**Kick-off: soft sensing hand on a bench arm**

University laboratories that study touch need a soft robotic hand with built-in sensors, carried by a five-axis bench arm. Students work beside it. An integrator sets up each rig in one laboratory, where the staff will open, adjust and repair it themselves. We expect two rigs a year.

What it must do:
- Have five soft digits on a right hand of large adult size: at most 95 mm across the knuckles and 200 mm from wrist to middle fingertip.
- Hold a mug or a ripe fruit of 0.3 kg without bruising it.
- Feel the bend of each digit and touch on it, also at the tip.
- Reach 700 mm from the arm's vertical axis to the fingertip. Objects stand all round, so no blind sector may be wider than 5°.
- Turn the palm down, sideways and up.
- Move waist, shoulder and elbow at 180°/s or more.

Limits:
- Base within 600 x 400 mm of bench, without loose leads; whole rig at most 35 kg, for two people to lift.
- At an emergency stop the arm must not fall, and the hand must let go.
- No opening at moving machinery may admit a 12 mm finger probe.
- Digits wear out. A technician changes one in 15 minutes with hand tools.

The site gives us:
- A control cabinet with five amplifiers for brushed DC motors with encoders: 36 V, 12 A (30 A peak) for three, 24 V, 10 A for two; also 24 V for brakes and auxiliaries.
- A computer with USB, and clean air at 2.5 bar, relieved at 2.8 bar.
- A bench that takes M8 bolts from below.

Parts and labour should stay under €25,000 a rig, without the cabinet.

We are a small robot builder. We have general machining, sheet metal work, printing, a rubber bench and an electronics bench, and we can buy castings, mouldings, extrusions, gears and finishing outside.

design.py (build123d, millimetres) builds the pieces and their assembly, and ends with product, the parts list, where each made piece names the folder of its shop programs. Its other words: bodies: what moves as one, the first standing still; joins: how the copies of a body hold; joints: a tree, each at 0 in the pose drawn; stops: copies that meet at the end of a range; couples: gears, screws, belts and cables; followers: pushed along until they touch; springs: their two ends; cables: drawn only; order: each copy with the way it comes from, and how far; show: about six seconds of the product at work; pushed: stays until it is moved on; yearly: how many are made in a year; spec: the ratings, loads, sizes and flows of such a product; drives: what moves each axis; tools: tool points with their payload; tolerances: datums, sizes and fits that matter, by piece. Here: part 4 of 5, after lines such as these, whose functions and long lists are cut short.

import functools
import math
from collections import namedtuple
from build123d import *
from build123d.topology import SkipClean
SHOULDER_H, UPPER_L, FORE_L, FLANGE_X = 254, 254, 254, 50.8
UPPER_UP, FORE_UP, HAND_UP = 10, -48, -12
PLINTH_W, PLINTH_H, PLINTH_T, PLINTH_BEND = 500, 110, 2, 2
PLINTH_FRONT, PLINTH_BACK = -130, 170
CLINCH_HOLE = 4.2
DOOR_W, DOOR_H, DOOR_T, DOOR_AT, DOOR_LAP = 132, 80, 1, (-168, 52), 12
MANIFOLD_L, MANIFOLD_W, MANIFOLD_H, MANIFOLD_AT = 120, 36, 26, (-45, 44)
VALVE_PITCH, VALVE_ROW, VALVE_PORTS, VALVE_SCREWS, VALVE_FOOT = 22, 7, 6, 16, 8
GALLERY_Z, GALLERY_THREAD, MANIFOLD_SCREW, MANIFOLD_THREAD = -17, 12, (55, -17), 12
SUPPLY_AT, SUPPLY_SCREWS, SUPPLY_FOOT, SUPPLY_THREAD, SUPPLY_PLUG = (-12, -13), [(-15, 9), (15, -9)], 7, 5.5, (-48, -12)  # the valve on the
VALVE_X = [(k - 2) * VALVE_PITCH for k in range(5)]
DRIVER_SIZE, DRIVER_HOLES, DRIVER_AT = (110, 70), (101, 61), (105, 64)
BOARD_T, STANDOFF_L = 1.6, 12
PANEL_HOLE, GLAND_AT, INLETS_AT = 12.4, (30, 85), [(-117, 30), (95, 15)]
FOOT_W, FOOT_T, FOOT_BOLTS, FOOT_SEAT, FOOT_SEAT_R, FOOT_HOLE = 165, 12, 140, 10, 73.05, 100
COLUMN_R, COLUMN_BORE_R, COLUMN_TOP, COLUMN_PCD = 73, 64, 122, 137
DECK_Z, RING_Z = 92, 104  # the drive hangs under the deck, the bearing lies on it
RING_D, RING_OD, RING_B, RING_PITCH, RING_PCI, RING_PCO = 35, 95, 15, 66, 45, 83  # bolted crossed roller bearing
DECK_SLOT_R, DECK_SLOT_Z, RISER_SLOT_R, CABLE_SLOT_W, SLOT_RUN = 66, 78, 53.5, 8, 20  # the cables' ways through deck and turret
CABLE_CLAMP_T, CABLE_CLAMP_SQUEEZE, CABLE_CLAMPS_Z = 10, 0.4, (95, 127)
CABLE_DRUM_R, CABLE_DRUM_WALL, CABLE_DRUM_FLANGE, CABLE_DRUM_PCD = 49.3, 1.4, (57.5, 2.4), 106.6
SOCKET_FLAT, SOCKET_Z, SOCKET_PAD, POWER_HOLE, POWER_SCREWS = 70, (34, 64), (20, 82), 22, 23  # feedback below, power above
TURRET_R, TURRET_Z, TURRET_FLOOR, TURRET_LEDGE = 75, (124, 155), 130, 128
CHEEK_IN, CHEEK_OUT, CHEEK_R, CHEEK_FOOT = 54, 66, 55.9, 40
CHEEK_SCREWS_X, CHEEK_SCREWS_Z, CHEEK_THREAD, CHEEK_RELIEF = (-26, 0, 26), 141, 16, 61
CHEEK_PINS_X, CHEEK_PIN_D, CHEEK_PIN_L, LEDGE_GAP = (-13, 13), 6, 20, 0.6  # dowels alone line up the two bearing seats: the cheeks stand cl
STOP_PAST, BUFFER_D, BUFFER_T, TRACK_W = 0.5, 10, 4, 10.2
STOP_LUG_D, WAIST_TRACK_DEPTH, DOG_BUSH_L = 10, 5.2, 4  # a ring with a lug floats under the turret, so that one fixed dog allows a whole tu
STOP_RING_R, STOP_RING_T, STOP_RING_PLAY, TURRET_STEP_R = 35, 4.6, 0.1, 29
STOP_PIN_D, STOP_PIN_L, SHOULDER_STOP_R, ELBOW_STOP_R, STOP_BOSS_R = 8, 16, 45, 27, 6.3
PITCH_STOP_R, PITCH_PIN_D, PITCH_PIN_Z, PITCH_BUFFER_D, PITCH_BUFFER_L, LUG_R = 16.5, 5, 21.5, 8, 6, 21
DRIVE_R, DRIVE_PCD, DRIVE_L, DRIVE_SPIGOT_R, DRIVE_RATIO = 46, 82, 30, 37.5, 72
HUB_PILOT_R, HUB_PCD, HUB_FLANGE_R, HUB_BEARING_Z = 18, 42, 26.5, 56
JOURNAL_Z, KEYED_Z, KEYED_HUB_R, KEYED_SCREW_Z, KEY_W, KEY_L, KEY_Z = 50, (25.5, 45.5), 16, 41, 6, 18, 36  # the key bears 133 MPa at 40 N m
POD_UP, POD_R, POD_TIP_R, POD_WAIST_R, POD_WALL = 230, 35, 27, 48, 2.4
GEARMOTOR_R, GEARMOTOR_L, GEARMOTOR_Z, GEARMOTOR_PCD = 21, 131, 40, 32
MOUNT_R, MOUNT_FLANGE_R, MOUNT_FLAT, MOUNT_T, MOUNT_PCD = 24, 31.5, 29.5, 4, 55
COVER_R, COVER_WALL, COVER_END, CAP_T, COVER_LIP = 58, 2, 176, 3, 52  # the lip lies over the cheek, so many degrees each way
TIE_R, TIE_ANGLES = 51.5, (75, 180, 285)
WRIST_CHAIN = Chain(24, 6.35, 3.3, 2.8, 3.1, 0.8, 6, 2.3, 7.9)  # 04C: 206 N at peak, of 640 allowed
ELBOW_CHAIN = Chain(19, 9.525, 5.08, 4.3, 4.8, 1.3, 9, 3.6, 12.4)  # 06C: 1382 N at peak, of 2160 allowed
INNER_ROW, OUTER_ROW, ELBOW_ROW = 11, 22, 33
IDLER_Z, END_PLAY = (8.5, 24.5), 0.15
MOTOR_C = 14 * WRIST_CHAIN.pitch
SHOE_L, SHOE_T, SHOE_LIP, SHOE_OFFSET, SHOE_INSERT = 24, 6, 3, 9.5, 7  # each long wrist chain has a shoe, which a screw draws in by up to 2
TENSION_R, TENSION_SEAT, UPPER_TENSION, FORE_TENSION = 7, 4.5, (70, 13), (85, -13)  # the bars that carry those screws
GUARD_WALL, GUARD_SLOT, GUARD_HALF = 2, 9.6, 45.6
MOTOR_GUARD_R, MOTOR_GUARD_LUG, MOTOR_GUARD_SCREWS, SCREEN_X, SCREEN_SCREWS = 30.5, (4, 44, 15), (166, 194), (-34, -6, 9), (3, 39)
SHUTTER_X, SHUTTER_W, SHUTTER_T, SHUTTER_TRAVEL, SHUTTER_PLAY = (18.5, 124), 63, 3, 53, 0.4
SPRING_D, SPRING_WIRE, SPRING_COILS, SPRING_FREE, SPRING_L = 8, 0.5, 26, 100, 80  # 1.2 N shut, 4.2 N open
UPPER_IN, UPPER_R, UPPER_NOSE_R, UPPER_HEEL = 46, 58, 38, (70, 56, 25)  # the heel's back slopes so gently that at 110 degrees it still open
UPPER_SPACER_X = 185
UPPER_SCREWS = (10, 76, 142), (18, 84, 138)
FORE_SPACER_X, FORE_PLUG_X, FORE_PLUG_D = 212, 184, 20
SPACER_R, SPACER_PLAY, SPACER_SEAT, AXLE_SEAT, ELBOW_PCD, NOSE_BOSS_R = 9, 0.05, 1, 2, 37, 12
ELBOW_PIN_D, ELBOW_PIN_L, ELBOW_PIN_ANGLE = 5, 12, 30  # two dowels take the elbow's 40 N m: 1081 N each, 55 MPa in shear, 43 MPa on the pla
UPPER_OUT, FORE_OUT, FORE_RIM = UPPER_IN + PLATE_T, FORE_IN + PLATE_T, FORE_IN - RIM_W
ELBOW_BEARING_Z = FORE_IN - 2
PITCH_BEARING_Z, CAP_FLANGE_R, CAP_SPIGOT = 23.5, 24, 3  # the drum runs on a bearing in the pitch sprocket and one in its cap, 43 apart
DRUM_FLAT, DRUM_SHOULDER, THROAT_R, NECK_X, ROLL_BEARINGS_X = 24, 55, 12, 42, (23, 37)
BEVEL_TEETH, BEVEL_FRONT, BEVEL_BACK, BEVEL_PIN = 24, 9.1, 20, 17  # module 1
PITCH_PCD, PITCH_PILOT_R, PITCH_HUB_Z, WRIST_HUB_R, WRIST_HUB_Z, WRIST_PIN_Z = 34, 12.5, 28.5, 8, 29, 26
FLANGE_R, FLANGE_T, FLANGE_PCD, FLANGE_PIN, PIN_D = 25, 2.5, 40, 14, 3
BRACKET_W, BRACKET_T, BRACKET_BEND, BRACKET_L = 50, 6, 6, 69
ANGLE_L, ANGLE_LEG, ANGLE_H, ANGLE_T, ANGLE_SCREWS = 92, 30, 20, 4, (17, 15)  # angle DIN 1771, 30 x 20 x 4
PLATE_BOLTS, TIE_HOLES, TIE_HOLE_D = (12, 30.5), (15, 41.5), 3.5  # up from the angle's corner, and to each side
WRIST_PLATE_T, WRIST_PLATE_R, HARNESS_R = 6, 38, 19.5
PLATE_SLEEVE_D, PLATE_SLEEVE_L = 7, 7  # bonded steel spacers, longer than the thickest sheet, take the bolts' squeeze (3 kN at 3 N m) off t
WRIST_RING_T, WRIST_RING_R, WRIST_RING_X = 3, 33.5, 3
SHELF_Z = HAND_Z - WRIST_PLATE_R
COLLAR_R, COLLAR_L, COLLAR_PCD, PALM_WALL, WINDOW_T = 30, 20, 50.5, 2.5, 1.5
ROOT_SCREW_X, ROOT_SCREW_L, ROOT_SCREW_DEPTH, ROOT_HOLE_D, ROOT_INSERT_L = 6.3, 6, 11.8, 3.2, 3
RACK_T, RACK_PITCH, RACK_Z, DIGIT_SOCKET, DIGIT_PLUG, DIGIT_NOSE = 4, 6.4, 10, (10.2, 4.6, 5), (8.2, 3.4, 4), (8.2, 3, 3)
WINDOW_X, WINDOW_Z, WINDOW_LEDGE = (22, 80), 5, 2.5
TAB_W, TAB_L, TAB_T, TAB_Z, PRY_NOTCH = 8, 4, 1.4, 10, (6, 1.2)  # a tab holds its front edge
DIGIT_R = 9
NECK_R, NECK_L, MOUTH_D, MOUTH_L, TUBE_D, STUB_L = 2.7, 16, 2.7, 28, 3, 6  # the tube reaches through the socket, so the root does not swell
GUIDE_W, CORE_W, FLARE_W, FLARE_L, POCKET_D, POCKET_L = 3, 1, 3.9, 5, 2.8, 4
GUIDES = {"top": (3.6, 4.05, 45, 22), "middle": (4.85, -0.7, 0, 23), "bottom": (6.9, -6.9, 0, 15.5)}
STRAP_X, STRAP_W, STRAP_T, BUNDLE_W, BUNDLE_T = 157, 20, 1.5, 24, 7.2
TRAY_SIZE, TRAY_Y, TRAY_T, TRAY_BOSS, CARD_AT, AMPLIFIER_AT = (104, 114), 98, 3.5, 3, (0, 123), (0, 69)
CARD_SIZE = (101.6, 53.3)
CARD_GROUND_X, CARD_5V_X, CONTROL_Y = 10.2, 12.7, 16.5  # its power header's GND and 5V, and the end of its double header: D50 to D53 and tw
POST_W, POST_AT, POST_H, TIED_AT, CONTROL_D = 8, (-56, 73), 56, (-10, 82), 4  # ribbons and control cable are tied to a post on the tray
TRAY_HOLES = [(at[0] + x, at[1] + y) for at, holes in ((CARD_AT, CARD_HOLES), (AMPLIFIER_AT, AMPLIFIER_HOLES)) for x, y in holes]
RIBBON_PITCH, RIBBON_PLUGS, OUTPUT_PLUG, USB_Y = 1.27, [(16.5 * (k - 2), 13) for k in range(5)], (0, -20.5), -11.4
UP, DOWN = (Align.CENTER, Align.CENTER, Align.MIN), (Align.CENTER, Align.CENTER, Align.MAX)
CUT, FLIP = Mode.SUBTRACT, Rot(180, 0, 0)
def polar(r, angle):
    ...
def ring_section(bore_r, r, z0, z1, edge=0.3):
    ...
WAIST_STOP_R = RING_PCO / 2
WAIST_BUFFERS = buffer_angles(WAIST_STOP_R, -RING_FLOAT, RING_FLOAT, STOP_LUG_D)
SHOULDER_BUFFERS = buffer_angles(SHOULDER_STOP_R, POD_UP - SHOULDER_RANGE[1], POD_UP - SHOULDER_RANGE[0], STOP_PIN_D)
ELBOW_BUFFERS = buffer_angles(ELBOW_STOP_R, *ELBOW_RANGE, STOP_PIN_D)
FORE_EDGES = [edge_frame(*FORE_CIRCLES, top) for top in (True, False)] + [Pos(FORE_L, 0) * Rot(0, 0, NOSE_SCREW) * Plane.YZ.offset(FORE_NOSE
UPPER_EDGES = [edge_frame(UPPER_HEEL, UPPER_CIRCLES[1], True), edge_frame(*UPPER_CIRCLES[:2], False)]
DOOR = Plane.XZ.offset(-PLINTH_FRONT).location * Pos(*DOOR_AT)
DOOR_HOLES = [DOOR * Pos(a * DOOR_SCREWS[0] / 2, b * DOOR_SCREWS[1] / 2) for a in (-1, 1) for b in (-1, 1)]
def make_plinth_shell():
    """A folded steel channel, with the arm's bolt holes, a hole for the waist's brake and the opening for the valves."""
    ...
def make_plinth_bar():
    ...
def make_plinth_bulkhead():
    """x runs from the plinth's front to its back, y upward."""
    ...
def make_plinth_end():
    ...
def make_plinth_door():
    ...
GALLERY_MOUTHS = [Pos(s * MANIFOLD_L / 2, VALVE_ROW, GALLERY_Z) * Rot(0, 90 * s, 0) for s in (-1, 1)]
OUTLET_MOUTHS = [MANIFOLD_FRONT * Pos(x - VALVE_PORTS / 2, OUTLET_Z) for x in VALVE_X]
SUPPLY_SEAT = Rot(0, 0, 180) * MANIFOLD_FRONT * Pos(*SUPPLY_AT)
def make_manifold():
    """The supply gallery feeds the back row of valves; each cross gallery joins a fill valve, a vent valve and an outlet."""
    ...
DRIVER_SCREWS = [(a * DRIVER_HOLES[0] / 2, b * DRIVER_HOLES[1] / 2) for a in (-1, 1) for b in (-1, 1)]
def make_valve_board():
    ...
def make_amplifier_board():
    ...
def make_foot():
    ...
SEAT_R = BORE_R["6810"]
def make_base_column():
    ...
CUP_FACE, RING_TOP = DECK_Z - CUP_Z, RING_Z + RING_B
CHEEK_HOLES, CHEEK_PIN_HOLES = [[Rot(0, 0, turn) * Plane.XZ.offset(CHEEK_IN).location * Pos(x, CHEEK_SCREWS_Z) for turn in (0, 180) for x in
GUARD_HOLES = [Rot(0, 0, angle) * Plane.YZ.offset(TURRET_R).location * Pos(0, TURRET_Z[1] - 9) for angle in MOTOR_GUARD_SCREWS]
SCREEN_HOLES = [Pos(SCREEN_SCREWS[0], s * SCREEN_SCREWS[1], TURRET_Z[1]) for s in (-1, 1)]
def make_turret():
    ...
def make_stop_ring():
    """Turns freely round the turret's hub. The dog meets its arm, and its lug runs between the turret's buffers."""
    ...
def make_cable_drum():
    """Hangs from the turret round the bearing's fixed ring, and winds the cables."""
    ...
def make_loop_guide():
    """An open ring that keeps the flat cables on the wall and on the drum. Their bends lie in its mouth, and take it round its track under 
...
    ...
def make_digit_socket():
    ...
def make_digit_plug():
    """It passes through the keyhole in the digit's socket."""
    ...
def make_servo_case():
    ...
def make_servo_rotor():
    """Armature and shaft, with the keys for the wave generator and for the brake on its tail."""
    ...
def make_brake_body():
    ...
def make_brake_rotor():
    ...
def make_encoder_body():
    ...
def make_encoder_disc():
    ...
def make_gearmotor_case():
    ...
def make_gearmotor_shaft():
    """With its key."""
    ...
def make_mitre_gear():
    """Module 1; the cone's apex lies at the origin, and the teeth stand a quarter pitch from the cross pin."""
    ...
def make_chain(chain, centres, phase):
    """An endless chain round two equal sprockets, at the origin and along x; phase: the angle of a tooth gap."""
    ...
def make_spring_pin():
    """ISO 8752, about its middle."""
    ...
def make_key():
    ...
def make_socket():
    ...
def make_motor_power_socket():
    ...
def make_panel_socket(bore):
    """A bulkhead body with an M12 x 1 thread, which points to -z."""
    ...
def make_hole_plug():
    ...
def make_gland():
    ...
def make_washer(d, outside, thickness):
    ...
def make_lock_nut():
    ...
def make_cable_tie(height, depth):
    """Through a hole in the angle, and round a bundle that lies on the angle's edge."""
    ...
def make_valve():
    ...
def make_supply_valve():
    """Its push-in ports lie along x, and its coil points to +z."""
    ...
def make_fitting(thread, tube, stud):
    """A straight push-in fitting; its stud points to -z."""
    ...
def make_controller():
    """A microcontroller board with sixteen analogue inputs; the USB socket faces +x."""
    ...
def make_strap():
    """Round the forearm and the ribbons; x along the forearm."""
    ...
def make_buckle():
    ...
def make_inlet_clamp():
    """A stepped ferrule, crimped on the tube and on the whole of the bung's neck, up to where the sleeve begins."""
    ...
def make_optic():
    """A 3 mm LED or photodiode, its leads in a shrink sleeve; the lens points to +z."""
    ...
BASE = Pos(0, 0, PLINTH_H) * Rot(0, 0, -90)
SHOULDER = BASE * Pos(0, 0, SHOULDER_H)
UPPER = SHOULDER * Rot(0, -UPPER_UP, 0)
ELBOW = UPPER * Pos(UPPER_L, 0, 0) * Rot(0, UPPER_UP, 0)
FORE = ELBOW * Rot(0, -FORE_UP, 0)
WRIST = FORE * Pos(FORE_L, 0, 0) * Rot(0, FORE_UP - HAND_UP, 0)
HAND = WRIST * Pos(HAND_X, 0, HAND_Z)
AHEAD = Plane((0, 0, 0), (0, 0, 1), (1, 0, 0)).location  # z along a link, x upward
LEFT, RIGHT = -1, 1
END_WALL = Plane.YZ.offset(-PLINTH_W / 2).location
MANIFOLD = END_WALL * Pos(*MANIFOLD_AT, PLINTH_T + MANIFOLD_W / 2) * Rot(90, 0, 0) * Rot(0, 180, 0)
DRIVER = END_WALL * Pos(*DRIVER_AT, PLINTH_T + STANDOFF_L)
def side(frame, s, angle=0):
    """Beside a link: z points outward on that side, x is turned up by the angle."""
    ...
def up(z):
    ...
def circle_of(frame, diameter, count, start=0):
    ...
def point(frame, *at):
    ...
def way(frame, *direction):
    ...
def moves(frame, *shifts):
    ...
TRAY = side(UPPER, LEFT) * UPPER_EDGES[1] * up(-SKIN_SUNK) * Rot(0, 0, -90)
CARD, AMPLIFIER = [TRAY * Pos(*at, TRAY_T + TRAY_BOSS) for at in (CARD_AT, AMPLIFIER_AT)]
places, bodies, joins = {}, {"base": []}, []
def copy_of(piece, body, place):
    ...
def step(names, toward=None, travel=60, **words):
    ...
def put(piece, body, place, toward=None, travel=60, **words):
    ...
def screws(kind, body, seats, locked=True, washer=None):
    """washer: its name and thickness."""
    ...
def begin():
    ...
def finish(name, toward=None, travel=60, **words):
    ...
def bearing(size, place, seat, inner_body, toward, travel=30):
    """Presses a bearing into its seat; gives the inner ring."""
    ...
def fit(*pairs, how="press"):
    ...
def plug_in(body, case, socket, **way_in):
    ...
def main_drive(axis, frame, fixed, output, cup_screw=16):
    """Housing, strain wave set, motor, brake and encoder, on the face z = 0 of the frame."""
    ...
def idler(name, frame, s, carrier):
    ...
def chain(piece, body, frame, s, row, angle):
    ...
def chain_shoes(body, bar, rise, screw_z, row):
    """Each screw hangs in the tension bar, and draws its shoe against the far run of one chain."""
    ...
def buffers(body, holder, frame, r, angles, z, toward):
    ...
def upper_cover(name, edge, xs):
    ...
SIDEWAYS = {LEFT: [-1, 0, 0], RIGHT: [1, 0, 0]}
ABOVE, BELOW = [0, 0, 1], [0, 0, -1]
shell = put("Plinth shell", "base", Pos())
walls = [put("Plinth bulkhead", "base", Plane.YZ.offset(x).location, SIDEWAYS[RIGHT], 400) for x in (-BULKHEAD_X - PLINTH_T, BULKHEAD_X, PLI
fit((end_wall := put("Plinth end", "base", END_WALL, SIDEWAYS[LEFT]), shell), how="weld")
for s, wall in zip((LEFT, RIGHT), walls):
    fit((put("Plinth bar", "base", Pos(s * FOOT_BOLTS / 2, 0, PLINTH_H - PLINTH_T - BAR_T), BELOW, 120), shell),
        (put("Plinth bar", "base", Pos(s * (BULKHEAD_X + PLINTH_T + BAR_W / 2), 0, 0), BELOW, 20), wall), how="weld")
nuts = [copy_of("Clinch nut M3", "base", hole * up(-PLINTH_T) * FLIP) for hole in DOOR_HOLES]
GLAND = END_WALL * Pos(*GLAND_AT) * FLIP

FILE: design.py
put("Cable gland", "base", GLAND, SIDEWAYS[LEFT], 25)
put("Gland nut", "base", GLAND * up(-PLINTH_T) * FLIP, SIDEWAYS[RIGHT], 25)
INLETS = [END_WALL * Pos(*at) * FLIP for at in INLETS_AT]
step([copy_of(name, "base", place) for name, place in zip(("Air inlet", "Power socket"), INLETS)], SIDEWAYS[LEFT], 25)
step([copy_of("Panel nut", "base", place * up(-PLINTH_T) * FLIP) for place in INLETS], SIDEWAYS[RIGHT], 25)
begin()
put("Manifold", "base", MANIFOLD)
VALVES = [MANIFOLD * Pos(x, row) for row in (VALVE_ROW, -VALVE_ROW) for x in VALVE_X]
step([copy_of("Fill valve" if k < 5 else "Vent valve", "base", place) for k, place in enumerate(VALVES)], ABOVE)
screws("Cap screw M2x12", "base", [place * Pos(s * VALVE_SCREWS / 2, 0, VALVE_FOOT) for place in VALVES for s in (-1, 1)], locked=False)
GALLERY = [MANIFOLD * mouth for mouth in GALLERY_MOUTHS]
put("Supply fitting", "base", GALLERY[0], way(GALLERY[0]), 20)
put("Gallery plug", "base", GALLERY[1], way(GALLERY[1]), 20)
SUPPLY = MANIFOLD * SUPPLY_SEAT
put("Supply valve", "base", SUPPLY, way(SUPPLY), 20)
screws("Cap screw M3x12", "base", [SUPPLY * Pos(x, y, SUPPLY_FOOT) for x, y in SUPPLY_SCREWS])
finish("valve block", path=[[20, 0, 0], [20, 0, -100]])
screws("Button screw M4x10", "base", [END_WALL * Pos(MANIFOLD_AT[0] + s * MANIFOLD_SCREW[0], MANIFOLD_AT[1] + MANIFOLD_SCREW[1]) * FLIP for s in (-1, 1)])
OUTLETS = [MANIFOLD * mouth for mouth in OUTLET_MOUTHS]
step([copy_of("Outlet fitting", "base", place) for place in OUTLETS], SIDEWAYS[LEFT], 20)
begin()
put("Valve board", "base", DRIVER)
step([copy_of("Board spacer", "base", DRIVER * Pos(x, y, -STANDOFF_L)) for x, y in DRIVER_SCREWS], SIDEWAYS[LEFT], 20)
screws("Button screw M3x6", "base", [DRIVER * Pos(x, y, BOARD_T) for x, y in DRIVER_SCREWS], locked=False)
finish("valve driver", path=[[20, 0, 0], [20, 0, -100]])
screws("Button screw M3x6", "base", [END_WALL * Pos(DRIVER_AT[0] + x, DRIVER_AT[1] + y) * FLIP for x, y in DRIVER_SCREWS], locked=False)
put("Plinth door", "base", DOOR, way(DOOR))
screws("Button screw M3x6", "base", [hole * up(DOOR_T) for hole in DOOR_HOLES], locked=False)

# -- base, waist and turret
begin()
column = put("Base column", "base", BASE)
CABLE_CLAMPS = [BASE * Rot(0, 0, angle) * Pos(0, -r, z) for angle, r, z in zip((0, 90), (DECK_SLOT_R, RISER_SLOT_R), CABLE_CLAMPS_Z)]
fit((put("Cable clamp", "base", CABLE_CLAMPS[0], ABOVE, 30), column))
put("Loop guide", "loop guide", BASE, ABOVE, 30)
SOCKETS = [BASE * Pos(-SOCKET_FLAT, 0, z) * Rot(0, -90, 0) for z in SOCKET_Z]
step([copy_of(name, "base", place) for name, place in zip(("Arm socket", "Motor power socket"), SOCKETS)], way(SOCKETS[0]), 20)
screws("Cap screw M3x8", "base", circle_of(SOCKETS[1] * up(2.3), POWER_SCREWS * math.sqrt(2), 4, 45))
step([copy_of("Waist bearing outer ring", "base", BASE * up(RING_Z)), copy_of("Waist bearing inner ring", "turret", BASE * up(RING_Z))], ABOVE)
DOG, *RING_SEATS = circle_of(BASE * up(RING_TOP - 4.4), RING_PCO, 8, 180)
screws("Cap screw M4x20", "base", RING_SEATS)
dog = screws("Cap screw M4x25", "base", [DOG], washer=("Dog bush", DOG_BUSH_L))[0]
stop_ring = put("Stop ring", "stop ring", BASE * up(RING_TOP + STOP_RING_PLAY), ABOVE, 20)
begin()
turret = put("Turret", "turret", BASE)
waist_buffers = buffers("turret", turret, BASE, WAIST_STOP_R, WAIST_BUFFERS, TURRET_Z[0] + WAIST_TRACK_DEPTH - BUFFER_T, BELOW)
fit((put("Cable clamp", "turret", CABLE_CLAMPS[1], BELOW, 50), turret))
drum = put("Cable drum", "turret", BASE, BELOW, 50)
screws("Countersunk screw M3x8", "turret", circle_of(BASE * up(TURRET_Z[0] - CABLE_DRUM_FLANGE[1]) * FLIP, CABLE_DRUM_PCD, 3, 60))
for hole in CHEEK_PIN_HOLES:
    fit((put("Cheek dowel", "turret", BASE * hole * up(-CHEEK_PIN_L / 2), way(BASE * hole), 20), turret))
finish("turret", ABOVE)
screws("Cap screw M4x20", "turret", circle_of(BASE * up(TURRET_FLOOR), RING_PCI, 8, 22.5))
WAIST = BASE * up(DECK_Z) * FLIP
waist = main_drive("waist", WAIST * Rot(0, 0, 202.5), "base", ("turret", WAIST))
put("Foot", "base", BASE, BELOW)
screws("Cap screw M5x16", "base", circle_of(BASE * up(5.5) * FLIP, COLUMN_PCD, 6, 30))
finish("base", ABOVE)
BOLTS = [Pos(a * FOOT_BOLTS / 2, b * FOOT_BOLTS / 2, PLINTH_H) for a in (-1, 1) for b in (-1, 1)]
screws("Cap screw M8x25", "base", [bolt * up(FOOT_T) for bolt in BOLTS])
put("Chain screen", "turret", BASE, ABOVE, 20)
screws("Button screw M4x10", "turret", [BASE * hole * up(GUARD_WALL) for hole in SCREEN_HOLES])

# -- forearm, built up from its left plate
begin()
plate = put("Left forearm plate", "forearm", side(FORE, LEFT))
NOSE = FORE * Pos(FORE_L, 0, 0)
bearing("6902", side(FORE, LEFT) * up(ELBOW_BEARING_Z), plate, "upper arm", SIDEWAYS[RIGHT])
bearing("6800", side(NOSE, LEFT) * up(FORE_RIM), plate, "wrist axle", SIDEWAYS[RIGHT])
elbow_wheel = put("Elbow sprocket", "forearm", side(ELBOW, LEFT, ELBOW_PHASE), SIDEWAYS[RIGHT])
screws("Button screw M4x14", "forearm", circle_of(side(ELBOW, LEFT, ELBOW_PHASE) * up(ELBOW_SPROCKET_Z) * FLIP, ELBOW_PCD, 6))
for place in circle_of(side(ELBOW, LEFT, ELBOW_PHASE) * up(FORE_OUT - 0.5 - ELBOW_PIN_L), ELBOW_PCD, 2, ELBOW_PIN_ANGLE):
    fit((put("Elbow dowel", "forearm", place, SIDEWAYS[RIGHT], 20), plate))
FORE_BAR = side(FORE, LEFT) * Pos(*FORE_TENSION) * Rot(0, 0, 180)
step([copy_of("Forearm spacer", "forearm", side(FORE, LEFT) * Pos(FORE_SPACER_X, 0)), copy_of("Forearm tension bar", "forearm", FORE_BAR)], SIDEWAYS[RIGHT])
screws("Countersunk screw M5x16", "forearm", [side(FORE, LEFT) * Pos(*at, FORE_OUT) for at in FORE_BARS])
SHUTTER = side(FORE, LEFT) * SHUTTER_FLOOR
track = put("Shutter track", "forearm", SHUTTER, SIDEWAYS[RIGHT], 90)
chain_shoes("forearm", FORE_BAR, FORE_TENSION[1], FORE_SHOES, OUTER_ROW)
begin()
housing = put("Wrist housing", "wrist", side(WRIST, RIGHT))
ROLL = WRIST * AHEAD
bearing("6800", ROLL * up(ROLL_BEARINGS_X[0]), housing, "hand", way(ROLL))
fit((put("Neck sleeve", "wrist", ROLL * up(ROLL_BEARINGS_X[0] + 5), way(ROLL)), housing), how="glue")  # with retaining compound: it takes a pull on the hand
bearing("6800", ROLL * up(ROLL_BEARINGS_X[1]), housing, "hand", way(ROLL))
put("Wrist sleeve", "hand", ROLL * up(BEVEL_BACK), path=moves(WRIST, (-10, 0, 0), (-10, -40, 0)))  # it lies in the neck, which points down for this
roll_gear = put("Mitre gear", "hand", ROLL * Rot(0, 0, 90), path=moves(WRIST, (-5, 0, 0), (-5, -40, 0)))
flange = put("Tool flange", "hand", ROLL, way(ROLL))
fit((put("Spring pin", "hand", ROLL * ROLL_PIN * up(-WRIST_AXLE_R), SIDEWAYS[LEFT], 30), flange))
begin()
pitch_wheel = put("Pitch sprocket", "wrist", side(WRIST, RIGHT))
bearing("6800", side(WRIST, RIGHT) * up(PITCH_BEARING_Z), pitch_wheel, "wrist axle", SIDEWAYS[RIGHT])
pitch_pin = put("Pitch stop pin", "wrist", side(WRIST, RIGHT) * Pos(PITCH_STOP_R, 0, PITCH_PIN_Z), SIDEWAYS[RIGHT], 20)
pitch_buffer = put("Pitch buffer", "wrist", side(WRIST, RIGHT) * Pos(PITCH_STOP_R, 0, PITCH_PIN_Z + STOP_PIN_L - PITCH_BUFFER_L), SIDEWAYS[RIGHT], 20)
fit((pitch_pin, pitch_wheel), (pitch_buffer, pitch_pin))
finish("pitch sprocket", SIDEWAYS[RIGHT])
screws("Cap screw M3x16", "wrist", circle_of(side(WRIST, RIGHT) * up(PITCH_HUB_Z), PITCH_PCD, 4, 45))
begin()
MESH = side(WRIST, LEFT, 180)
axle = put("Wrist axle", "wrist axle", MESH)
axle_gear = put("Mitre gear", "wrist axle", MESH, SIDEWAYS[LEFT])
fit((put("Spring pin", "wrist axle", MESH * AXLE_PINS[0] * up(-WRIST_AXLE_R), way(MESH, 1, 0, 0), 20), axle))
begin()
cap = put("Wrist cap", "wrist", MESH)
bearing("6803", MESH * up(CAP_Z), cap, "wrist axle", SIDEWAYS[LEFT])
finish("wrist cap", SIDEWAYS[LEFT], 40)
roll_wheel = put("Roll sprocket", "wrist axle", MESH, SIDEWAYS[LEFT])
fit((put("Spring pin", "wrist axle", MESH * AXLE_PINS[1] * up(-WRIST_AXLE_R), way(MESH, 1, 0, 0), 20), axle))
finish("wrist axle", SIDEWAYS[LEFT], 80)
fit((cap, housing))
put("Wrist sleeve", "wrist axle", side(WRIST, LEFT) * up(WRIST_HUB_Z), SIDEWAYS[LEFT], 20)
put("Axle sleeve", "wrist axle", side(WRIST, RIGHT) * up(PITCH_HUB_Z), SIDEWAYS[RIGHT], 20)
# the cover's fork is hooked round the neck; for service it comes off with the wrist pitched down
put("Forearm top cover", "forearm", side(FORE, LEFT), way(FORE * Rot(0, -143, 0), 1, 0, 0), 120, turn={"at": point(WRIST), "axis": SIDEWAYS[LEFT], "angle": 130})
finish("wrist", SIDEWAYS[RIGHT], 90)
put("Elbow axle", "upper arm", side(FORE, LEFT), SIDEWAYS[RIGHT], 110)
put("Elbow sleeve", "upper arm", side(FORE, LEFT) * up(IDLER_Z[1]), SIDEWAYS[RIGHT], 100)
roll_elbow = idler("roll elbow idler", ELBOW, LEFT, "upper arm")
put("Middle sleeve", "upper arm", side(FORE, LEFT) * up(-IDLER_Z[0]), SIDEWAYS[RIGHT], 100)
elbow_hood = put("Elbow hood", "upper arm", side(UPPER, LEFT), SIDEWAYS[RIGHT], 110)
pitch_elbow = idler("pitch elbow idler", ELBOW, RIGHT, "upper arm")
put("Elbow sleeve", "upper arm", side(FORE, RIGHT) * up(IDLER_Z[1]), SIDEWAYS[RIGHT])
fore_chains = {s: chain("Forearm chain", "forearm", ELBOW, s, OUTER_ROW, FORE_UP) for s in (LEFT, RIGHT)}
begin()
right_plate = put("Right forearm plate", "forearm", side(FORE, RIGHT))
bearing("6902", side(FORE, RIGHT) * up(ELBOW_BEARING_Z), right_plate, "upper arm", SIDEWAYS[LEFT])
bearing("6800", side(NOSE, RIGHT) * up(FORE_RIM), right_plate, "wrist axle", SIDEWAYS[LEFT])
elbow_pin = put("Stop pin", "forearm", side(FORE, RIGHT) * Pos(ELBOW_STOP_R, 0, UPPER_IN + BUFFER_T - 0.5 - STOP_PIN_L), SIDEWAYS[RIGHT], 20)
fit((elbow_pin, right_plate))
finish("right forearm plate", SIDEWAYS[RIGHT])
screws("Countersunk screw M5x16", "forearm", [side(FORE, RIGHT) * Pos(x, -y, FORE_OUT) for x, y in FORE_BARS])
for s, owner in ((LEFT, plate), (RIGHT, right_plate)):
    fit((put("Hole plug", "forearm", side(FORE, s) * Pos(FORE_PLUG_X, 0, FORE_OUT), SIDEWAYS[s], 20), owner))
for seats in FORE_SEATS[::2]:
    screws("Button screw M3x6", "forearm", [side(FORE, LEFT) * seat for seat in seats], locked=False)
SHUTTER_SPRING = SHUTTER * Pos(SHUTTER_X[1], 0, SPRING_D / 2 + SHUTTER_PLAY / 2) * AHEAD
shutter = put("Elbow shutter", "shutter", SHUTTER, way(SHUTTER * FLIP), 30)
shutter_spring = put("Shutter spring", "forearm", SHUTTER_SPRING, way(SHUTTER * FLIP), 30)
put("Forearm bottom cover", "forearm", side(FORE, LEFT), way(FORE * FLIP), 30)
screws("Button screw M3x6", "forearm", [side(FORE, LEFT) * seat for seat in FORE_SEATS[1]], locked=False)

# -- upper arm round the forearm's root; the shoulder's shaft is built up from the left cheek
PODS = {s: side(SHOULDER, s, POD_UP) for s in (LEFT, RIGHT)}
cheeks, shoulder_pins, shoulder_buffers, elbow_buffers = {}, {}, {}, []


def upper_plate(s, name):
    put("Thin sleeve", "upper arm", side(FORE, s) * up(UPPER_IN - 2.5), SIDEWAYS[s], 20)
    begin()
    owner = put(name + " upper arm plate", "upper arm", side(UPPER, s))
    shoulder_buffers[s] = buffers("upper arm", owner, side(UPPER, s), SHOULDER_STOP_R, [-s * angle for angle in SHOULDER_BUFFERS], UPPER_OUT - BUFFER_T, SIDEWAYS[s])
    if s == RIGHT:
        elbow_buffers.extend(buffers("upper arm", owner, side(UPPER, s) * Pos(UPPER_L, 0), ELBOW_STOP_R, [-angle for angle in ELBOW_BUFFERS], UPPER_IN, SIDEWAYS[LEFT]))
    finish(name.lower() + " upper arm plate", SIDEWAYS[s])


def upper_plate_screws(s):
    screws("Countersunk screw M5x16", "upper arm", [side(UPPER, s) * Pos(x, -s * y, UPPER_OUT) for x, y in (*UPPER_BARS, (UPPER_L, 0))])


def cheek(s, name):
    begin()
    cheeks[s] = put(name + " cheek", "turret", side(SHOULDER, s))
    shoulder_pins[s] = put("Stop pin", "turret", PODS[s] * Pos(SHOULDER_STOP_R, 0, UPPER_OUT - BUFFER_T + 0.5), SIDEWAYS[-s], 20)
    fit((shoulder_pins[s], cheeks[s]))
    finish(name.lower() + " cheek", SIDEWAYS[s])


def cheek_screws(s):
    screws("Cap screw M6x16", "turret", [side(SHOULDER, s) * Pos(x, s * (SHOULDER_H - CHEEK_SCREWS_Z), CHEEK_OUT - 6.5) for x in CHEEK_SCREWS_X])


def shoulder_hub(s, piece, size, z):
    """Gives the inner ring that carries the elbow's drive shaft."""
    begin()
    hub = put(piece, "upper arm", side(UPPER, s))
    inner = bearing(size, side(UPPER, s) * up(z), hub, "elbow shaft", SIDEWAYS[LEFT])
    fit((bearing("6810", side(UPPER, s) * up(HUB_BEARING_Z), cheeks[s], "upper arm", SIDEWAYS[-s]), hub))
    put("Hub ring", "upper arm", side(UPPER, s) * up(UPPER_OUT), SIDEWAYS[-s], 20)
    finish(piece.lower(), SIDEWAYS[s])
    screws("Cap screw M3x16", "upper arm", circle_of(side(UPPER, s) * up(HUB_SCREW_Z), HUB_PCD, 6))
    return inner


upper_plate(LEFT, "Left")
UPPER_BAR = side(UPPER, LEFT) * Pos(*UPPER_TENSION)
step([copy_of("Upper arm spacer", "upper arm", side(UPPER, LEFT) * Pos(UPPER_SPACER_X, 0)), copy_of("Upper arm tension bar", "upper arm", UPPER_BAR)], SIDEWAYS[RIGHT], 100)
upper_plate_screws(LEFT)
chain_shoes("upper arm", UPPER_BAR, UPPER_TENSION[1], UPPER_SHOES, INNER_ROW)
cheek(LEFT, "Left")
SHAFT = side(SHOULDER, LEFT, SHAFT_PHASE)
journal = shoulder_hub(LEFT, "Hollow hub", "6804", JOURNAL_Z)
fit((journal, put("Elbow drive shaft", "elbow shaft", SHAFT, SIDEWAYS[LEFT], 130)))
put("Shaft key", "elbow shaft", SHAFT, way(SHAFT, 1, 0, 0), 20)
drive_wheel = put("Elbow drive sprocket", "elbow shaft", SHAFT, SIDEWAYS[RIGHT], 110)
screws("Set screw M4x6", "elbow shaft", [SHAFT * KEYED_SCREW])
roll_shoulder = idler("roll shoulder idler", SHOULDER, LEFT, "elbow shaft")
put("Middle sleeve", "elbow shaft", SHAFT * up(-IDLER_Z[0]), SIDEWAYS[RIGHT], 80)
pitch_shoulder = idler("pitch shoulder idler", SHOULDER, RIGHT, "elbow shaft")
put("Shoulder sleeve", "elbow shaft", side(SHOULDER, RIGHT) * up(IDLER_Z[1]), SIDEWAYS[RIGHT])
elbow_chain = chain("Elbow chain", "upper arm", SHOULDER, LEFT, ELBOW_ROW, UPPER_UP)
upper_chains = {s: chain("Upper arm chain", "upper arm", SHOULDER, s, INNER_ROW, UPPER_UP) for s in (LEFT, RIGHT)}
put("Shoulder hood", "upper arm", side(UPPER, LEFT), SIDEWAYS[RIGHT], 110)
upper_plate(RIGHT, "Right")
upper_plate_screws(RIGHT)
upper_cover("top", UPPER_EDGES[0], UPPER_SCREWS[0])
upper_cover("bottom", UPPER_EDGES[1], UPPER_SCREWS[1][:1])
begin()
tray = put("Board tray", "upper arm", TRAY)
BOSSES = [TRAY * Pos(*at, TRAY_T + TRAY_BOSS) for at in TRAY_HOLES]
inserts = [copy_of("Insert M3", "upper arm", boss) for boss in BOSSES]
step(inserts, way(TRAY), 10)
fit(*[(insert, tray) for insert in inserts])  # set with a hot iron
finish("tray", way(TRAY), 20)
screws("Button screw M3x10", "upper arm", [TRAY * Pos(*at, TRAY_T) for at in TRAY_SCREWS], locked=False)
controller = put("Microcontroller board", "upper arm", CARD, way(TRAY), 20)
put("Amplifier board", "upper arm", AMPLIFIER, path=moves(TRAY, (0, 0, 8), (110, 0, 8)))
screws("Button screw M3x6", "upper arm", [boss * up(BOARD_T) for boss in BOSSES], locked=False)
finish("arm", path=[[-14, 0, 0], [-14, 0, 200]])
cheek_screws(LEFT)
cheek(RIGHT, "Right")
cheek_screws(RIGHT)
shoulder_hub(RIGHT, "Shoulder hub", "6802", UPPER_IN)

# -- motors on the cheeks, chains and covers
shoulder = main_drive("shoulder", PODS[RIGHT] * up(CHEEK_OUT), "turret", ("upper arm", side(UPPER, RIGHT) * up(CHEEK_OUT)))
elbow = main_drive("elbow", PODS[LEFT] * up(CHEEK_OUT), "turret", ("elbow shaft", SHAFT * up(CHEEK_OUT)), cup_screw=12)
wrist_drives = {}
for s, name in ((LEFT, "Roll"), (RIGHT, "Pitch")):
    mount, body = PODS[s] * Pos(MOTOR_C, 0), name.lower() + " motor shaft"
    spun = mount * Rot(0, 0, 180 - s * ((HAND_UP - POD_UP) % (360 / WRIST_CHAIN.teeth)))
    begin()
    case, shaft = copy_of(name + " motor case", "turret", mount), copy_of(name + " motor shaft", body, spun)
    step([case, shaft])
    put("Wrist motor mount", "turret", mount, SIDEWAYS[-s])
    screws("Button screw M4x10", "turret", circle_of(mount * up(GEARMOTOR_Z - MOUNT_T) * FLIP, GEARMOTOR_PCD, 4, 45))
    finish(name.lower() + " motor", SIDEWAYS[s], 70)
    screws("Cap screw M3x12", "turret", circle_of(mount * up(CHEEK_OUT + MOUNT_T), MOUNT_PCD, 3), washer=("Washer M3", 0.5))
    plug_in("turret", case, mount * GEARMOTOR_SOCKET, toward=way(mount * GEARMOTOR_SOCKET), travel=10)
    wheel = put("Motor sprocket", body, spun, path=[[-s * 20, 0, 0], [-s * 20, 90, 0]])
    screws("Set screw M4x5", body, [spun * MOTOR_SCREW])
    wrist_drives[s] = dict(case=case, shaft=shaft, wheel=wheel, frame=mount, first=chain("Motor chain", "turret", SHOULDER, s, OUTER_ROW, POD_UP), second=upper_chains[s])
put("Motor chain guard", "turret", BASE, way(BASE, -1, 0, 0))
for hole in GUARD_HOLES:
    screws("Button screw M4x10", "turret", [BASE * hole * up(MOTOR_GUARD_LUG[0])])
for s, pod in PODS.items():
    ties = [pod * Pos(*polar(TIE_R, a)) * Rot(0, 0, a + 30) for a in TIE_ANGLES]
    step([copy_of("Cover standoff", "turret", tie * up(CHEEK_OUT)) for tie in ties], SIDEWAYS[s], 20)
    put("Motor cover", "turret", pod, SIDEWAYS[s], 130)
    put("Motor pod", "turret", pod, SIDEWAYS[s], 130)
    screws("Button screw M4x10", "turret", [tie * up(COVER_END + CAP_T) for tie in ties])

# -- the hand's mount, and the hand
BRACKET = ROLL * up(FLANGE_X)
ANGLE = BRACKET * Pos(SHELF_Z, 0, BRACKET_L) * FLIP
put("Wrist bracket", "hand", BRACKET, way(BRACKET), 20)
screws("Countersunk screw M4x10", "hand", [BRACKET * seat for seat in BRACKET_SCREWS])
fit(*[(put("Flange pin", "hand", BRACKET * Pos(s * FLANGE_PIN, 0, -5), way(BRACKET), 20), flange) for s in (-1, 1)])
angle = put("Hand angle", "hand", ANGLE, way(WRIST), 20)
screws("Button screw M4x10", "hand", [ANGLE * foot * up(-ANGLE_T) * FLIP for foot in ANGLE_FEET])
begin()
palm = put("Palm", "hand", HAND)
COLLAR = HAND * AHEAD

inserts = [copy_of("Insert M3", "hand", COLLAR * seat * FLIP) for seat in COLLAR_SCREWS]
step(inserts, way(COLLAR * FLIP), 10)
fit(*[(insert, palm) for insert in inserts])  # set with a hot iron
fit(*[(put("Short insert M3", "hand", HAND * root * ROOT_SCREW, way(HAND * root * ROOT_SCREW), 10), palm) for root in ROOTS.values()])
RACK = {name: HAND * Pos(RACK_X, y, RACK_Z) * AHEAD for name, y in RACK_Y.items()}
digits = {}
for name, root in ROOTS.items():
    size, frame, title = SIZES[name], HAND * root, name.capitalize() + (" finger" if name != "thumb" else "")
    back, layers = way(frame, -1, 0, 0), {}
    begin()
    for guide in ("middle", "top", "bottom"):
        begin()
        cladding = put(f"{size} {guide} guide", f"{name} {guide} guide", frame)
        core, lid = [put(f"{size} {guide} guide {layer}", f"{name} {guide} {layer}", frame, in_place="poured") for layer in ("core", "lid")]
        y, z, _, _ = GUIDES[guide]
        optics = [copy_of(piece, f"{name} {guide} guide", frame * Pos(POCKET_L - FLARE_L, s * y, z) * AHEAD) for piece, s in (("LED", -1), ("Photodiode", 1))]
        step(optics, back, 15)
        fit(*[(optic, cladding) for optic in optics])
        finish(f"{name} {guide} guide", *(() if guide == "middle" else (way(frame, 0, 0, 1 if guide == "top" else -1), 20)))
        if guide == "middle":
            layers[f"{name} spacer"] = (put(f"{size} digit spacer", f"{name} spacer", frame, back, 100), f"{name} middle guide", cladding)
        if guide == "top":
            begin()
            digit_sleeve = put(f"{size} digit sleeve", f"{name} sleeve", frame)
            sleeve_cap = put("Sleeve cap", name, frame * sleeve_end(size), way(frame, 1, 0, 0), 10)
            fit((sleeve_cap, digit_sleeve), how="weld")  # ultrasonically, all round, on the sleeve's mandrel
            finish(f"{name} sleeve", way(frame, 1, 0, 0), 100)
            layers[f"{name} sleeve"] = (digit_sleeve, name, palm)
        layers |= {f"{name} {guide} guide": (cladding, name, palm)} | {f"{name} {guide} {layer}": (copy, f"{name} {guide} guide", cladding) for layer, copy in (("core", core), ("lid", lid))}
    tip = put("Tip plate", name, frame * Pos(digit_length(size) - DIGIT_R, 0, 0), way(frame, 1, 0, -1), 15)
    digit = put(title, name, frame, way(frame, 1, 0, 0), 120)  # cast round guides, sleeve and tip plate, not slid on
    fit((digit, tip), (digit, sleeve_cap), *[(digit, copy) for body, (copy, *_) in layers.items() if not body.endswith("core")], how="overmould")
    bung = put("Inlet bung", "hand", frame, back, 30)
    fit((bung, digit), how="glue")  # with the digit's own silicone, which cures into one with both
    tube = put("Air tube", "hand", frame * Pos(-NECK_L - STUB_L, 0, 0) * AHEAD, back, 30)  # sealed in with silicone adhesive; only its end is drawn, the rest is among the cables
    clamp = put("Inlet clamp", "hand", frame * Pos(-NECK_L, 0, 0) * AHEAD, back, 20)
    fit((clamp, bung), (clamp, tube), how="crimp")
    finish(name, way(frame, 1, 0, 0), 40)
    fit((tube, bung), (digit, palm))
    screws("Set screw M3x6", "hand", [frame * ROOT_SCREW], locked=False)
    fit((socket := put("Digit socket", "hand", RACK[name], path=moves(HAND, (10, 0, 0), (10, 0, 30))), palm), how="glue")
    fit((put("Digit plug", "hand", RACK[name], path=moves(HAND, (8, 0, 0), (8, 0, 30))), socket))  # plugged in
    digits[name] = dict(digit=digit, tube=tube, frame=frame, layers=layers)
window = put("Palm window", "hand", HAND, path=moves(HAND, (-3, 0, 0), (-3, 0, 30)), turn={"at": point(HAND, WINDOW_X[1], 0, TAB_Z + PALM_WALL), "axis": way(HAND, 0, 1, 0), "angle": 16})
fit((window, palm), how="snap")
fit((put("Wrist ring", "hand", COLLAR * up(WRIST_RING_X), way(COLLAR * FLIP), 20), palm), how="glue")
begin()
wrist_plate = put("Wrist plate", "hand", COLLAR * up(-WRIST_PLATE_T))
plate_spacers = [copy_of("Plate spacer", "hand", ANGLE * bolt) for bolt in ANGLE_BOLTS]
step(plate_spacers, way(BRACKET), 10)
fit(*[(spacer, wrist_plate) for spacer in plate_spacers], how="glue")  # with clear epoxy, flush with the plate's back
finish("wrist plate", way(COLLAR * FLIP), 20)
screws("Button screw M3x10", "hand", [COLLAR * up(-WRIST_PLATE_T) * seat * FLIP for seat in COLLAR_SCREWS], locked=False, washer=("Washer M3", 0.5))
finish("hand", way(BRACKET), 40)
screws("Cap screw M5x20", "hand", [ANGLE * bolt * up(PLATE_SLEEVE_L) for bolt in ANGLE_BOLTS], locked=False, washer=("Washer M5", 1))
step([copy_of("Lock nut M5", "hand", ANGLE * bolt * up(-ANGLE_T) * FLIP) for bolt in ANGLE_BOLTS], way(ANGLE), 12)

# -- what holds the ribbons and tubes, and the USB lead
fit(*[(put(name, "hand", ANGLE * Pos(0, s * TIE_HOLES[1]), in_place="tied"), angle) for name, s in (("Ribbon tie", 1), ("Tube tie", -1))], how="tie")
strap = put("Strap", "forearm", FORE * Pos(STRAP_X, 0, 0), in_place="tied")
fit((strap, plate), how="tie")
fit((put("Strap buckle", "forearm", side(FORE, LEFT) * FORE_EDGES[0] * Pos(STRAP_X - 1.5, 12, STRAP_T), way(FORE), 20), strap), how="sew")
USB = CARD * Pos(CARD_SIZE[0] / 2 + 6, USB_Y, BOARD_T + 5) * Rot(0, 90, 0)
fit((put("USB B plug", "upper arm", USB, way(USB), 20), controller))  # plugged in
CONTROL = CARD * Pos(4 - CARD_SIZE[0] / 2, CONTROL_Y, BOARD_T + 7)
fit((put("Control plug", "upper arm", CONTROL, way(TRAY), 20), controller))  # plugged in
POST_TIES = {"Ribbon post tie": ((BUNDLE_T + 0.6 + POST_W / 2, BUNDLE_W + 1), (TIED_AT[0] - POST_W / 4 - 0.1, TIED_AT[1] - 0.5, POST_H - POST_W / 2)),
             "Cable post tie": ((POST_W + CONTROL_D, POST_W), (POST_AT[0] - CONTROL_D / 2, POST_AT[1], POST_H - 20))}
fit(*[(put(name, "upper arm", TRAY * Pos(*at), in_place="tied"), tray) for name, (_, at) in POST_TIES.items()], how="tie")
USB_END = Pos(PLINTH_W / 2 + 12, PLINTH_BACK + 60, 4) * Rot(0, 0, -90) * Rot(90, 0, 0)
put("USB A plug", "base", USB_END, ABOVE, 20)


def copies(name, piece):
    return [place * piece for place in places[name]]


if __name__ == "__main__":
    assembly = Compound(children=[
        *copies("Plinth shell", make_plinth_shell()),  # Plinth shell
        *copies("Plinth bulkhead", make_plinth_bulkhead()),  # Plinth bulkhead
        *copies("Plinth end", make_plinth_end()),  # Plinth end
        *copies("Plinth bar", make_plinth_bar()),  # Plinth bar
        *copies("Clinch nut M3", turned([(1.5, -0.9), (CLINCH_HOLE / 2, -0.9), (CLINCH_HOLE / 2, 0), (3.15, 0), (3.15, 1.5), (1.5, 1.5)])),  # Clinch nut M3
        *copies("Cable gland", make_gland()),  # Cable gland
        *copies("Gland nut", make_hexagon(18, 6, 12)),  # Gland nut
        *copies("Air inlet", make_panel_socket(6)),  # Air inlet
        *copies("Power socket", make_panel_socket(5.5)),  # Power socket
        *copies("Panel nut", make_hexagon(14, 3, 12)),  # Panel nut
        *copies("Manifold", make_manifold()),  # Manifold
        *copies("Fill valve", make_valve()),  # Fill valve
        *copies("Vent valve", make_valve()),  # Vent valve
        *copies("Supply valve", make_supply_valve()),  # Supply valve
        *copies("Supply fitting", make_fitting(10, 6, 8)),  # Supply fitting
        *copies("Gallery plug", make_screw("Set", 10, 8)),  # Gallery plug
        *copies("Outlet fitting", make_fitting(5, TUBE_D, 4)),  # Outlet fitting
        *copies("Valve board", make_valve_board()),  # Valve board
        *copies("Board spacer", make_hexagon(5.5, STANDOFF_L, 3)),  # Board spacer
        *copies("Plinth door", make_plinth_door()),  # Plinth door
        *copies("Base column", make_base_column()),  # Base column
        *copies("Arm socket", make_socket()),  # Arm socket
        *copies("Motor power socket", make_motor_power_socket()),  # Motor power socket
        *copies("Waist bearing outer ring", make_waist_ring(True)),  # Waist bearing outer ring
        *copies("Waist bearing inner ring", make_waist_ring(False)),  # Waist bearing inner ring
        *copies("Dog bush", turned(ring_section(2.15, 3.97, 0, DOG_BUSH_L, 0.1))),  # Dog bush
        *copies("Stop ring", make_stop_ring()),  # Stop ring
        *copies("Turret", make_turret()),  # Turret
        *copies("Buffer", Cylinder(BUFFER_D / 2, BUFFER_T, align=UP)),  # Buffer
        *copies("Cable drum", make_cable_drum()),  # Cable drum
        *copies("Loop guide", make_loop_guide()),  # Loop guide
        *copies("Cable clamp", make_cable_clamp()),  # Cable clamp
        *copies("Cheek dowel", make_dowel(CHEEK_PIN_D, CHEEK_PIN_L)),  # Cheek dowel
        *copies("Drive housing", make_drive_housing()),  # Drive housing
        *copies("Cheek O-ring", make_o_ring(SEAT_R)),  # Cheek O-ring
        *copies("Plate O-ring", make_o_ring(DRIVE_SPIGOT_R)),  # Plate O-ring
        *copies("Flexspline", make_flexspline()),  # Flexspline
        *copies("Cup ring", make_cup_ring()),  # Cup ring
        *copies("Circular spline", make_circular_spline()),  # Circular spline
        *copies("Motor plate", make_motor_plate()),  # Motor plate
        *copies("Shaft seal", make_shaft_seal()),  # Shaft seal
        *copies("Wave generator", make_wave_generator()),  # Wave generator
        *copies("Generator washer", make_washer(4, 12, 1)),  # Generator washer
        *copies("Encoder disc", make_encoder_disc()),  # Encoder disc
        *copies("Encoder body", make_encoder_body()),  # Encoder body
        *copies("Motor plug", make_motor_plug()),  # Motor plug
        *copies("Foot", make_foot()),  # Foot
        *copies("Chain screen", make_chain_screen()),  # Chain screen
        *copies("Left cheek", make_left_cheek()),  # Left cheek
        *copies("Right cheek", make_right_cheek()),  # Right cheek
        *copies("Stop pin", make_dowel(STOP_PIN_D, STOP_PIN_L)),  # Stop pin
        *copies("Left forearm plate", make_left_forearm_plate()),  # Left forearm plate
        *copies("Elbow sprocket", make_elbow_sprocket()),  # Elbow sprocket
        *copies("Elbow dowel", make_dowel(ELBOW_PIN_D, ELBOW_PIN_L)),  # Elbow dowel
        *copies("Forearm spacer", make_forearm_spacer()),  # Forearm spacer
        *copies("Forearm tension bar", make_forearm_tension_bar()),  # Forearm tension bar
        *copies("Chain shoe", make_chain_shoe()),  # Chain shoe
        *copies("Insert M5", turned(ring_section(2.5, 3, -SHOE_INSERT, 0, 0.1))),  # Insert M5
        *copies("Wrist housing", make_wrist_housing()),  # Wrist housing
        *copies("Neck sleeve", make_sleeve("Neck sleeve")),  # Neck sleeve
        *copies("Pitch sprocket", make_pitch_sprocket()),  # Pitch sprocket
        *copies("Pitch stop pin", make_dowel(PITCH_PIN_D, STOP_PIN_L)),  # Pitch stop pin
        *copies("Pitch buffer", turned(ring_section(PITCH_PIN_D / 2 - 0.1, PITCH_BUFFER_D / 2, 0, PITCH_BUFFER_L))),  # Pitch buffer
        *copies("Wrist sleeve", make_sleeve("Wrist sleeve")),  # Wrist sleeve
        *copies("Mitre gear", make_mitre_gear()),  # Mitre gear
        *copies("Spring pin", make_spring_pin()),  # Spring pin
        *copies("Wrist axle", make_wrist_axle()),  # Wrist axle
        *copies("Wrist cap", make_wrist_cap()),  # Wrist cap
        *copies("Axle sleeve", make_sleeve("Axle sleeve")),  # Axle sleeve
        *copies("Roll sprocket", make_roll_sprocket()),  # Roll sprocket
        *copies("Elbow axle", make_elbow_axle()),  # Elbow axle
        *copies("Elbow sleeve", make_sleeve("Elbow sleeve")),  # Elbow sleeve
        *copies("Idler sprocket", make_idler_sprocket()),  # Idler sprocket
        *copies("Idler sleeve", make_sleeve("Idler sleeve")),  # Idler sleeve
        *copies("Middle sleeve", make_sleeve("Middle sleeve")),  # Middle sleeve
        *copies("Elbow hood", make_elbow_hood()),  # Elbow hood
        *copies("Forearm chain", make_chain(WRIST_CHAIN, FORE_L, HAND_UP - FORE_UP)),  # Forearm chain
        *copies("Right forearm plate", make_right_forearm_plate()),  # Right forearm plate
        *copies("Hole plug", make_hole_plug()),  # Hole plug
        *copies("Forearm top cover", make_forearm_top_cover()),  # Forearm top cover
        *copies("Tool flange", make_tool_flange()),  # Tool flange
        *copies("Thin sleeve", make_sleeve("Thin sleeve")),  # Thin sleeve
        *copies("Left upper arm plate", make_left_upper_arm_plate()),  # Left upper arm plate
        *copies("Upper arm spacer", make_upper_arm_spacer()),  # Upper arm spacer
        *copies("Upper arm tension bar", make_upper_arm_tension_bar()),  # Upper arm tension bar
        *copies("Shoulder hood", make_shoulder_hood()),  # Shoulder hood
        *copies("Right upper arm plate", make_right_upper_arm_plate()),  # Right upper arm plate
        *copies("Shutter track", make_shutter_track()),  # Shutter track
        *copies("Elbow shutter", make_elbow_shutter()),  # Elbow shutter
        *copies("Shutter spring", make_shutter_spring()),  # Shutter spring
        *copies("Forearm bottom cover", make_forearm_bottom_cover()),  # Forearm bottom cover
        *copies("Upper arm bottom cover", make_upper_arm_bottom_cover()),  # Upper arm bottom cover
        *copies("Board tray", make_board_tray()),  # Board tray
        *copies("Insert M3", turned(ring_section(1.5, 2, -5, 0, 0.1))),  # Insert M3
        *copies("Microcontroller board", make_controller()),  # Microcontroller board
        *copies("Amplifier board", make_amplifier_board()),  # Amplifier board
        *copies("Shoulder hub", make_shoulder_hub()),  # Shoulder hub
        *copies("Hub ring", make_sleeve("Hub ring")),  # Hub ring
        *copies("Hollow hub", make_hollow_hub()),  # Hollow hub
        *copies("Shoulder sleeve", make_sleeve("Shoulder sleeve")),  # Shoulder sleeve
        *copies("Elbow drive sprocket", make_elbow_drive_sprocket()),  # Elbow drive sprocket
        *copies("Elbow drive shaft", make_elbow_drive_shaft()),  # Elbow drive shaft
        *copies("Shaft key", make_key()),  # Shaft key
        *copies("Arm motor case", make_servo_case()),  # Arm motor case
        *copies("Arm motor rotor", make_servo_rotor()),  # Arm motor rotor
        *copies("Brake body", make_brake_body()),  # Brake body
        *copies("Brake rotor", make_brake_rotor()),  # Brake rotor
        *copies("Roll motor case", make_gearmotor_case()),  # Roll motor case
        *copies("Roll motor shaft", make_gearmotor_shaft()),  # Roll motor shaft
        *copies("Wrist motor mount", make_wrist_motor_mount()),  # Wrist motor mount
        *copies("Washer M3", make_washer(3, 7, 0.5)),  # Washer M3
        *copies("Motor sprocket", make_motor_sprocket()),  # Motor sprocket
        *copies("Motor chain", make_chain(WRIST_CHAIN, MOTOR_C, HAND_UP - POD_UP)),  # Motor chain
        *copies("Upper arm chain", make_chain(WRIST_CHAIN, UPPER_L, HAND_UP - UPPER_UP)),  # Upper arm chain
        *copies("Pitch motor case", make_gearmotor_case()),  # Pitch motor case
        *copies("Pitch motor shaft", make_gearmotor_shaft()),  # Pitch motor shaft
        *copies("Elbow chain", make_chain(ELBOW_CHAIN, UPPER_L, 90)),  # Elbow chain
        *copies("Motor chain guard", make_motor_chain_guard()),  # Motor chain guard

        *copies("Upper arm top cover", make_upper_arm_top_cover()),  # Upper arm top cover
        *copies("Cover standoff", make_hexagon(7, COVER_END - CHEEK_OUT, 4, 8, 10)),  # Cover standoff
        *copies("Motor cover", make_motor_cover()),  # Motor cover
        *copies("Motor pod", make_motor_pod()),  # Motor pod
        *copies("Flange pin", make_dowel(PIN_D, 10)),  # Flange pin
        *copies("Wrist bracket", make_wrist_bracket()),  # Wrist bracket
        *copies("Hand angle", make_hand_angle()),  # Hand angle
        *copies("Palm", make_palm()),  # Palm
        *copies("Medium middle guide core", make_guide_core("Medium", "middle")),  # Medium middle guide core
        *copies("Medium middle guide lid", make_guide_lid("Medium", "middle")),  # Medium middle guide lid
        *copies("Medium middle guide", make_guide("Medium", "middle")),  # Medium middle guide
        *copies("LED", make_optic()),  # LED
        *copies("Photodiode", make_optic()),  # Photodiode
        *copies("Medium top guide core", make_guide_core("Medium", "top")),  # Medium top guide core
        *copies("Medium top guide lid", make_guide_lid("Medium", "top")),  # Medium top guide lid
        *copies("Medium top guide", make_guide("Medium", "top")),  # Medium top guide
        *copies("Medium digit spacer", make_digit_spacer("Medium")),  # Medium digit spacer
        *copies("Medium digit sleeve", make_digit_sleeve("Medium")),  # Medium digit sleeve
        *copies("Medium bottom guide core", make_guide_core("Medium", "bottom")),  # Medium bottom guide core
        *copies("Medium bottom guide lid", make_guide_lid("Medium", "bottom")),  # Medium bottom guide lid
        *copies("Medium bottom guide", make_guide("Medium", "bottom")),  # Medium bottom guide
        *copies("Sleeve cap", make_sleeve_cap()),  # Sleeve cap
        *copies("Tip plate", make_tip_plate()),  # Tip plate
        *copies("Index finger", make_digit("Medium")),  # Index finger
        *copies("Inlet bung", make_inlet_bung()),  # Inlet bung
        *copies("Air tube", turned(ring_section(0.9, TUBE_D / 2, 0, STUB_L + MOUTH_L, 0.1))),  # Air tube
        *copies("Inlet clamp", make_inlet_clamp()),  # Inlet clamp
        *copies("Short insert M3", turned(ring_section(1.5, 2, -ROOT_INSERT_L, 0, 0.1))),  # Short insert M3
        *copies("Set screw M3x6", make_screw("Set", 3, ROOT_SCREW_L)),  # Set screw M3x6
        *copies("Digit socket", make_digit_socket()),  # Digit socket
        *copies("Digit plug", make_digit_plug()),  # Digit plug
        *copies("Plate spacer", turned(ring_section(2.65, PLATE_SLEEVE_D / 2, 0, PLATE_SLEEVE_L, 0.1))),  # Plate spacer
        *copies("Long middle guide core", make_guide_core("Long", "middle")),  # Long middle guide core
        *copies("Long middle guide lid", make_guide_lid("Long", "middle")),  # Long middle guide lid
        *copies("Long middle guide", make_guide("Long", "middle")),  # Long middle guide
        *copies("Long top guide core", make_guide_core("Long", "top")),  # Long top guide core
        *copies("Long top guide lid", make_guide_lid("Long", "top")),  # Long top guide lid
        *copies("Long top guide", make_guide("Long", "top")),  # Long top guide
        *copies("Long digit spacer", make_digit_spacer("Long")),  # Long digit spacer
        *copies("Long digit sleeve", make_digit_sleeve("Long")),  # Long digit sleeve
        *copies("Long bottom guide core", make_guide_core("Long", "bottom")),  # Long bottom guide core
        *copies("Long bottom guide lid", make_guide_lid("Long", "bottom")),  # Long bottom guide lid
        *copies("Long bottom guide", make_guide("Long", "bottom")),  # Long bottom guide
        *copies("Middle finger", make_digit("Long")),  # Middle finger
        *copies("Ring finger", make_digit("Medium")),  # Ring finger
        *copies("Short middle guide core", make_guide_core("Short", "middle")),  # Short middle guide core
        *copies("Short middle guide lid", make_guide_lid("Short", "middle")),  # Short middle guide lid
        *copies("Short middle guide", make_guide("Short", "middle")),  # Short middle guide
        *copies("Short top guide core", make_guide_core("Short", "top")),  # Short top guide core
        *copies("Short top guide lid", make_guide_lid("Short", "top")),  # Short top guide lid
        *copies("Short top guide", make_guide("Short", "top")),  # Short top guide
        *copies("Short digit spacer", make_digit_spacer("Short")),  # Short digit spacer
        *copies("Short digit sleeve", make_digit_sleeve("Short")),  # Short digit sleeve
        *copies("Short bottom guide core", make_guide_core("Short", "bottom")),  # Short bottom guide core
        *copies("Short bottom guide lid", make_guide_lid("Short", "bottom")),  # Short bottom guide lid
        *copies("Short bottom guide", make_guide("Short", "bottom")),  # Short bottom guide
        *copies("Little finger", make_digit("Short")),  # Little finger
        *copies("Thumb", make_digit("Short")),  # Thumb
        *copies("Palm window", make_palm_window()),  # Palm window
        *copies("Wrist ring", make_wrist_ring()),  # Wrist ring
        *copies("Wrist plate", make_wrist_plate()),  # Wrist plate
        *copies("Washer M5", make_washer(5, 10, 1)),  # Washer M5
        *copies("Lock nut M5", make_lock_nut()),  # Lock nut M5
        *copies("Ribbon tie", make_cable_tie(BUNDLE_W, BUNDLE_T + 0.8)),  # Ribbon tie
        *copies("Tube tie", make_cable_tie(5.3 * TUBE_D, ANGLE_T)),  # Tube tie
        *copies("Strap", make_strap()),  # Strap
        *copies("Strap buckle", make_buckle()),  # Strap buckle
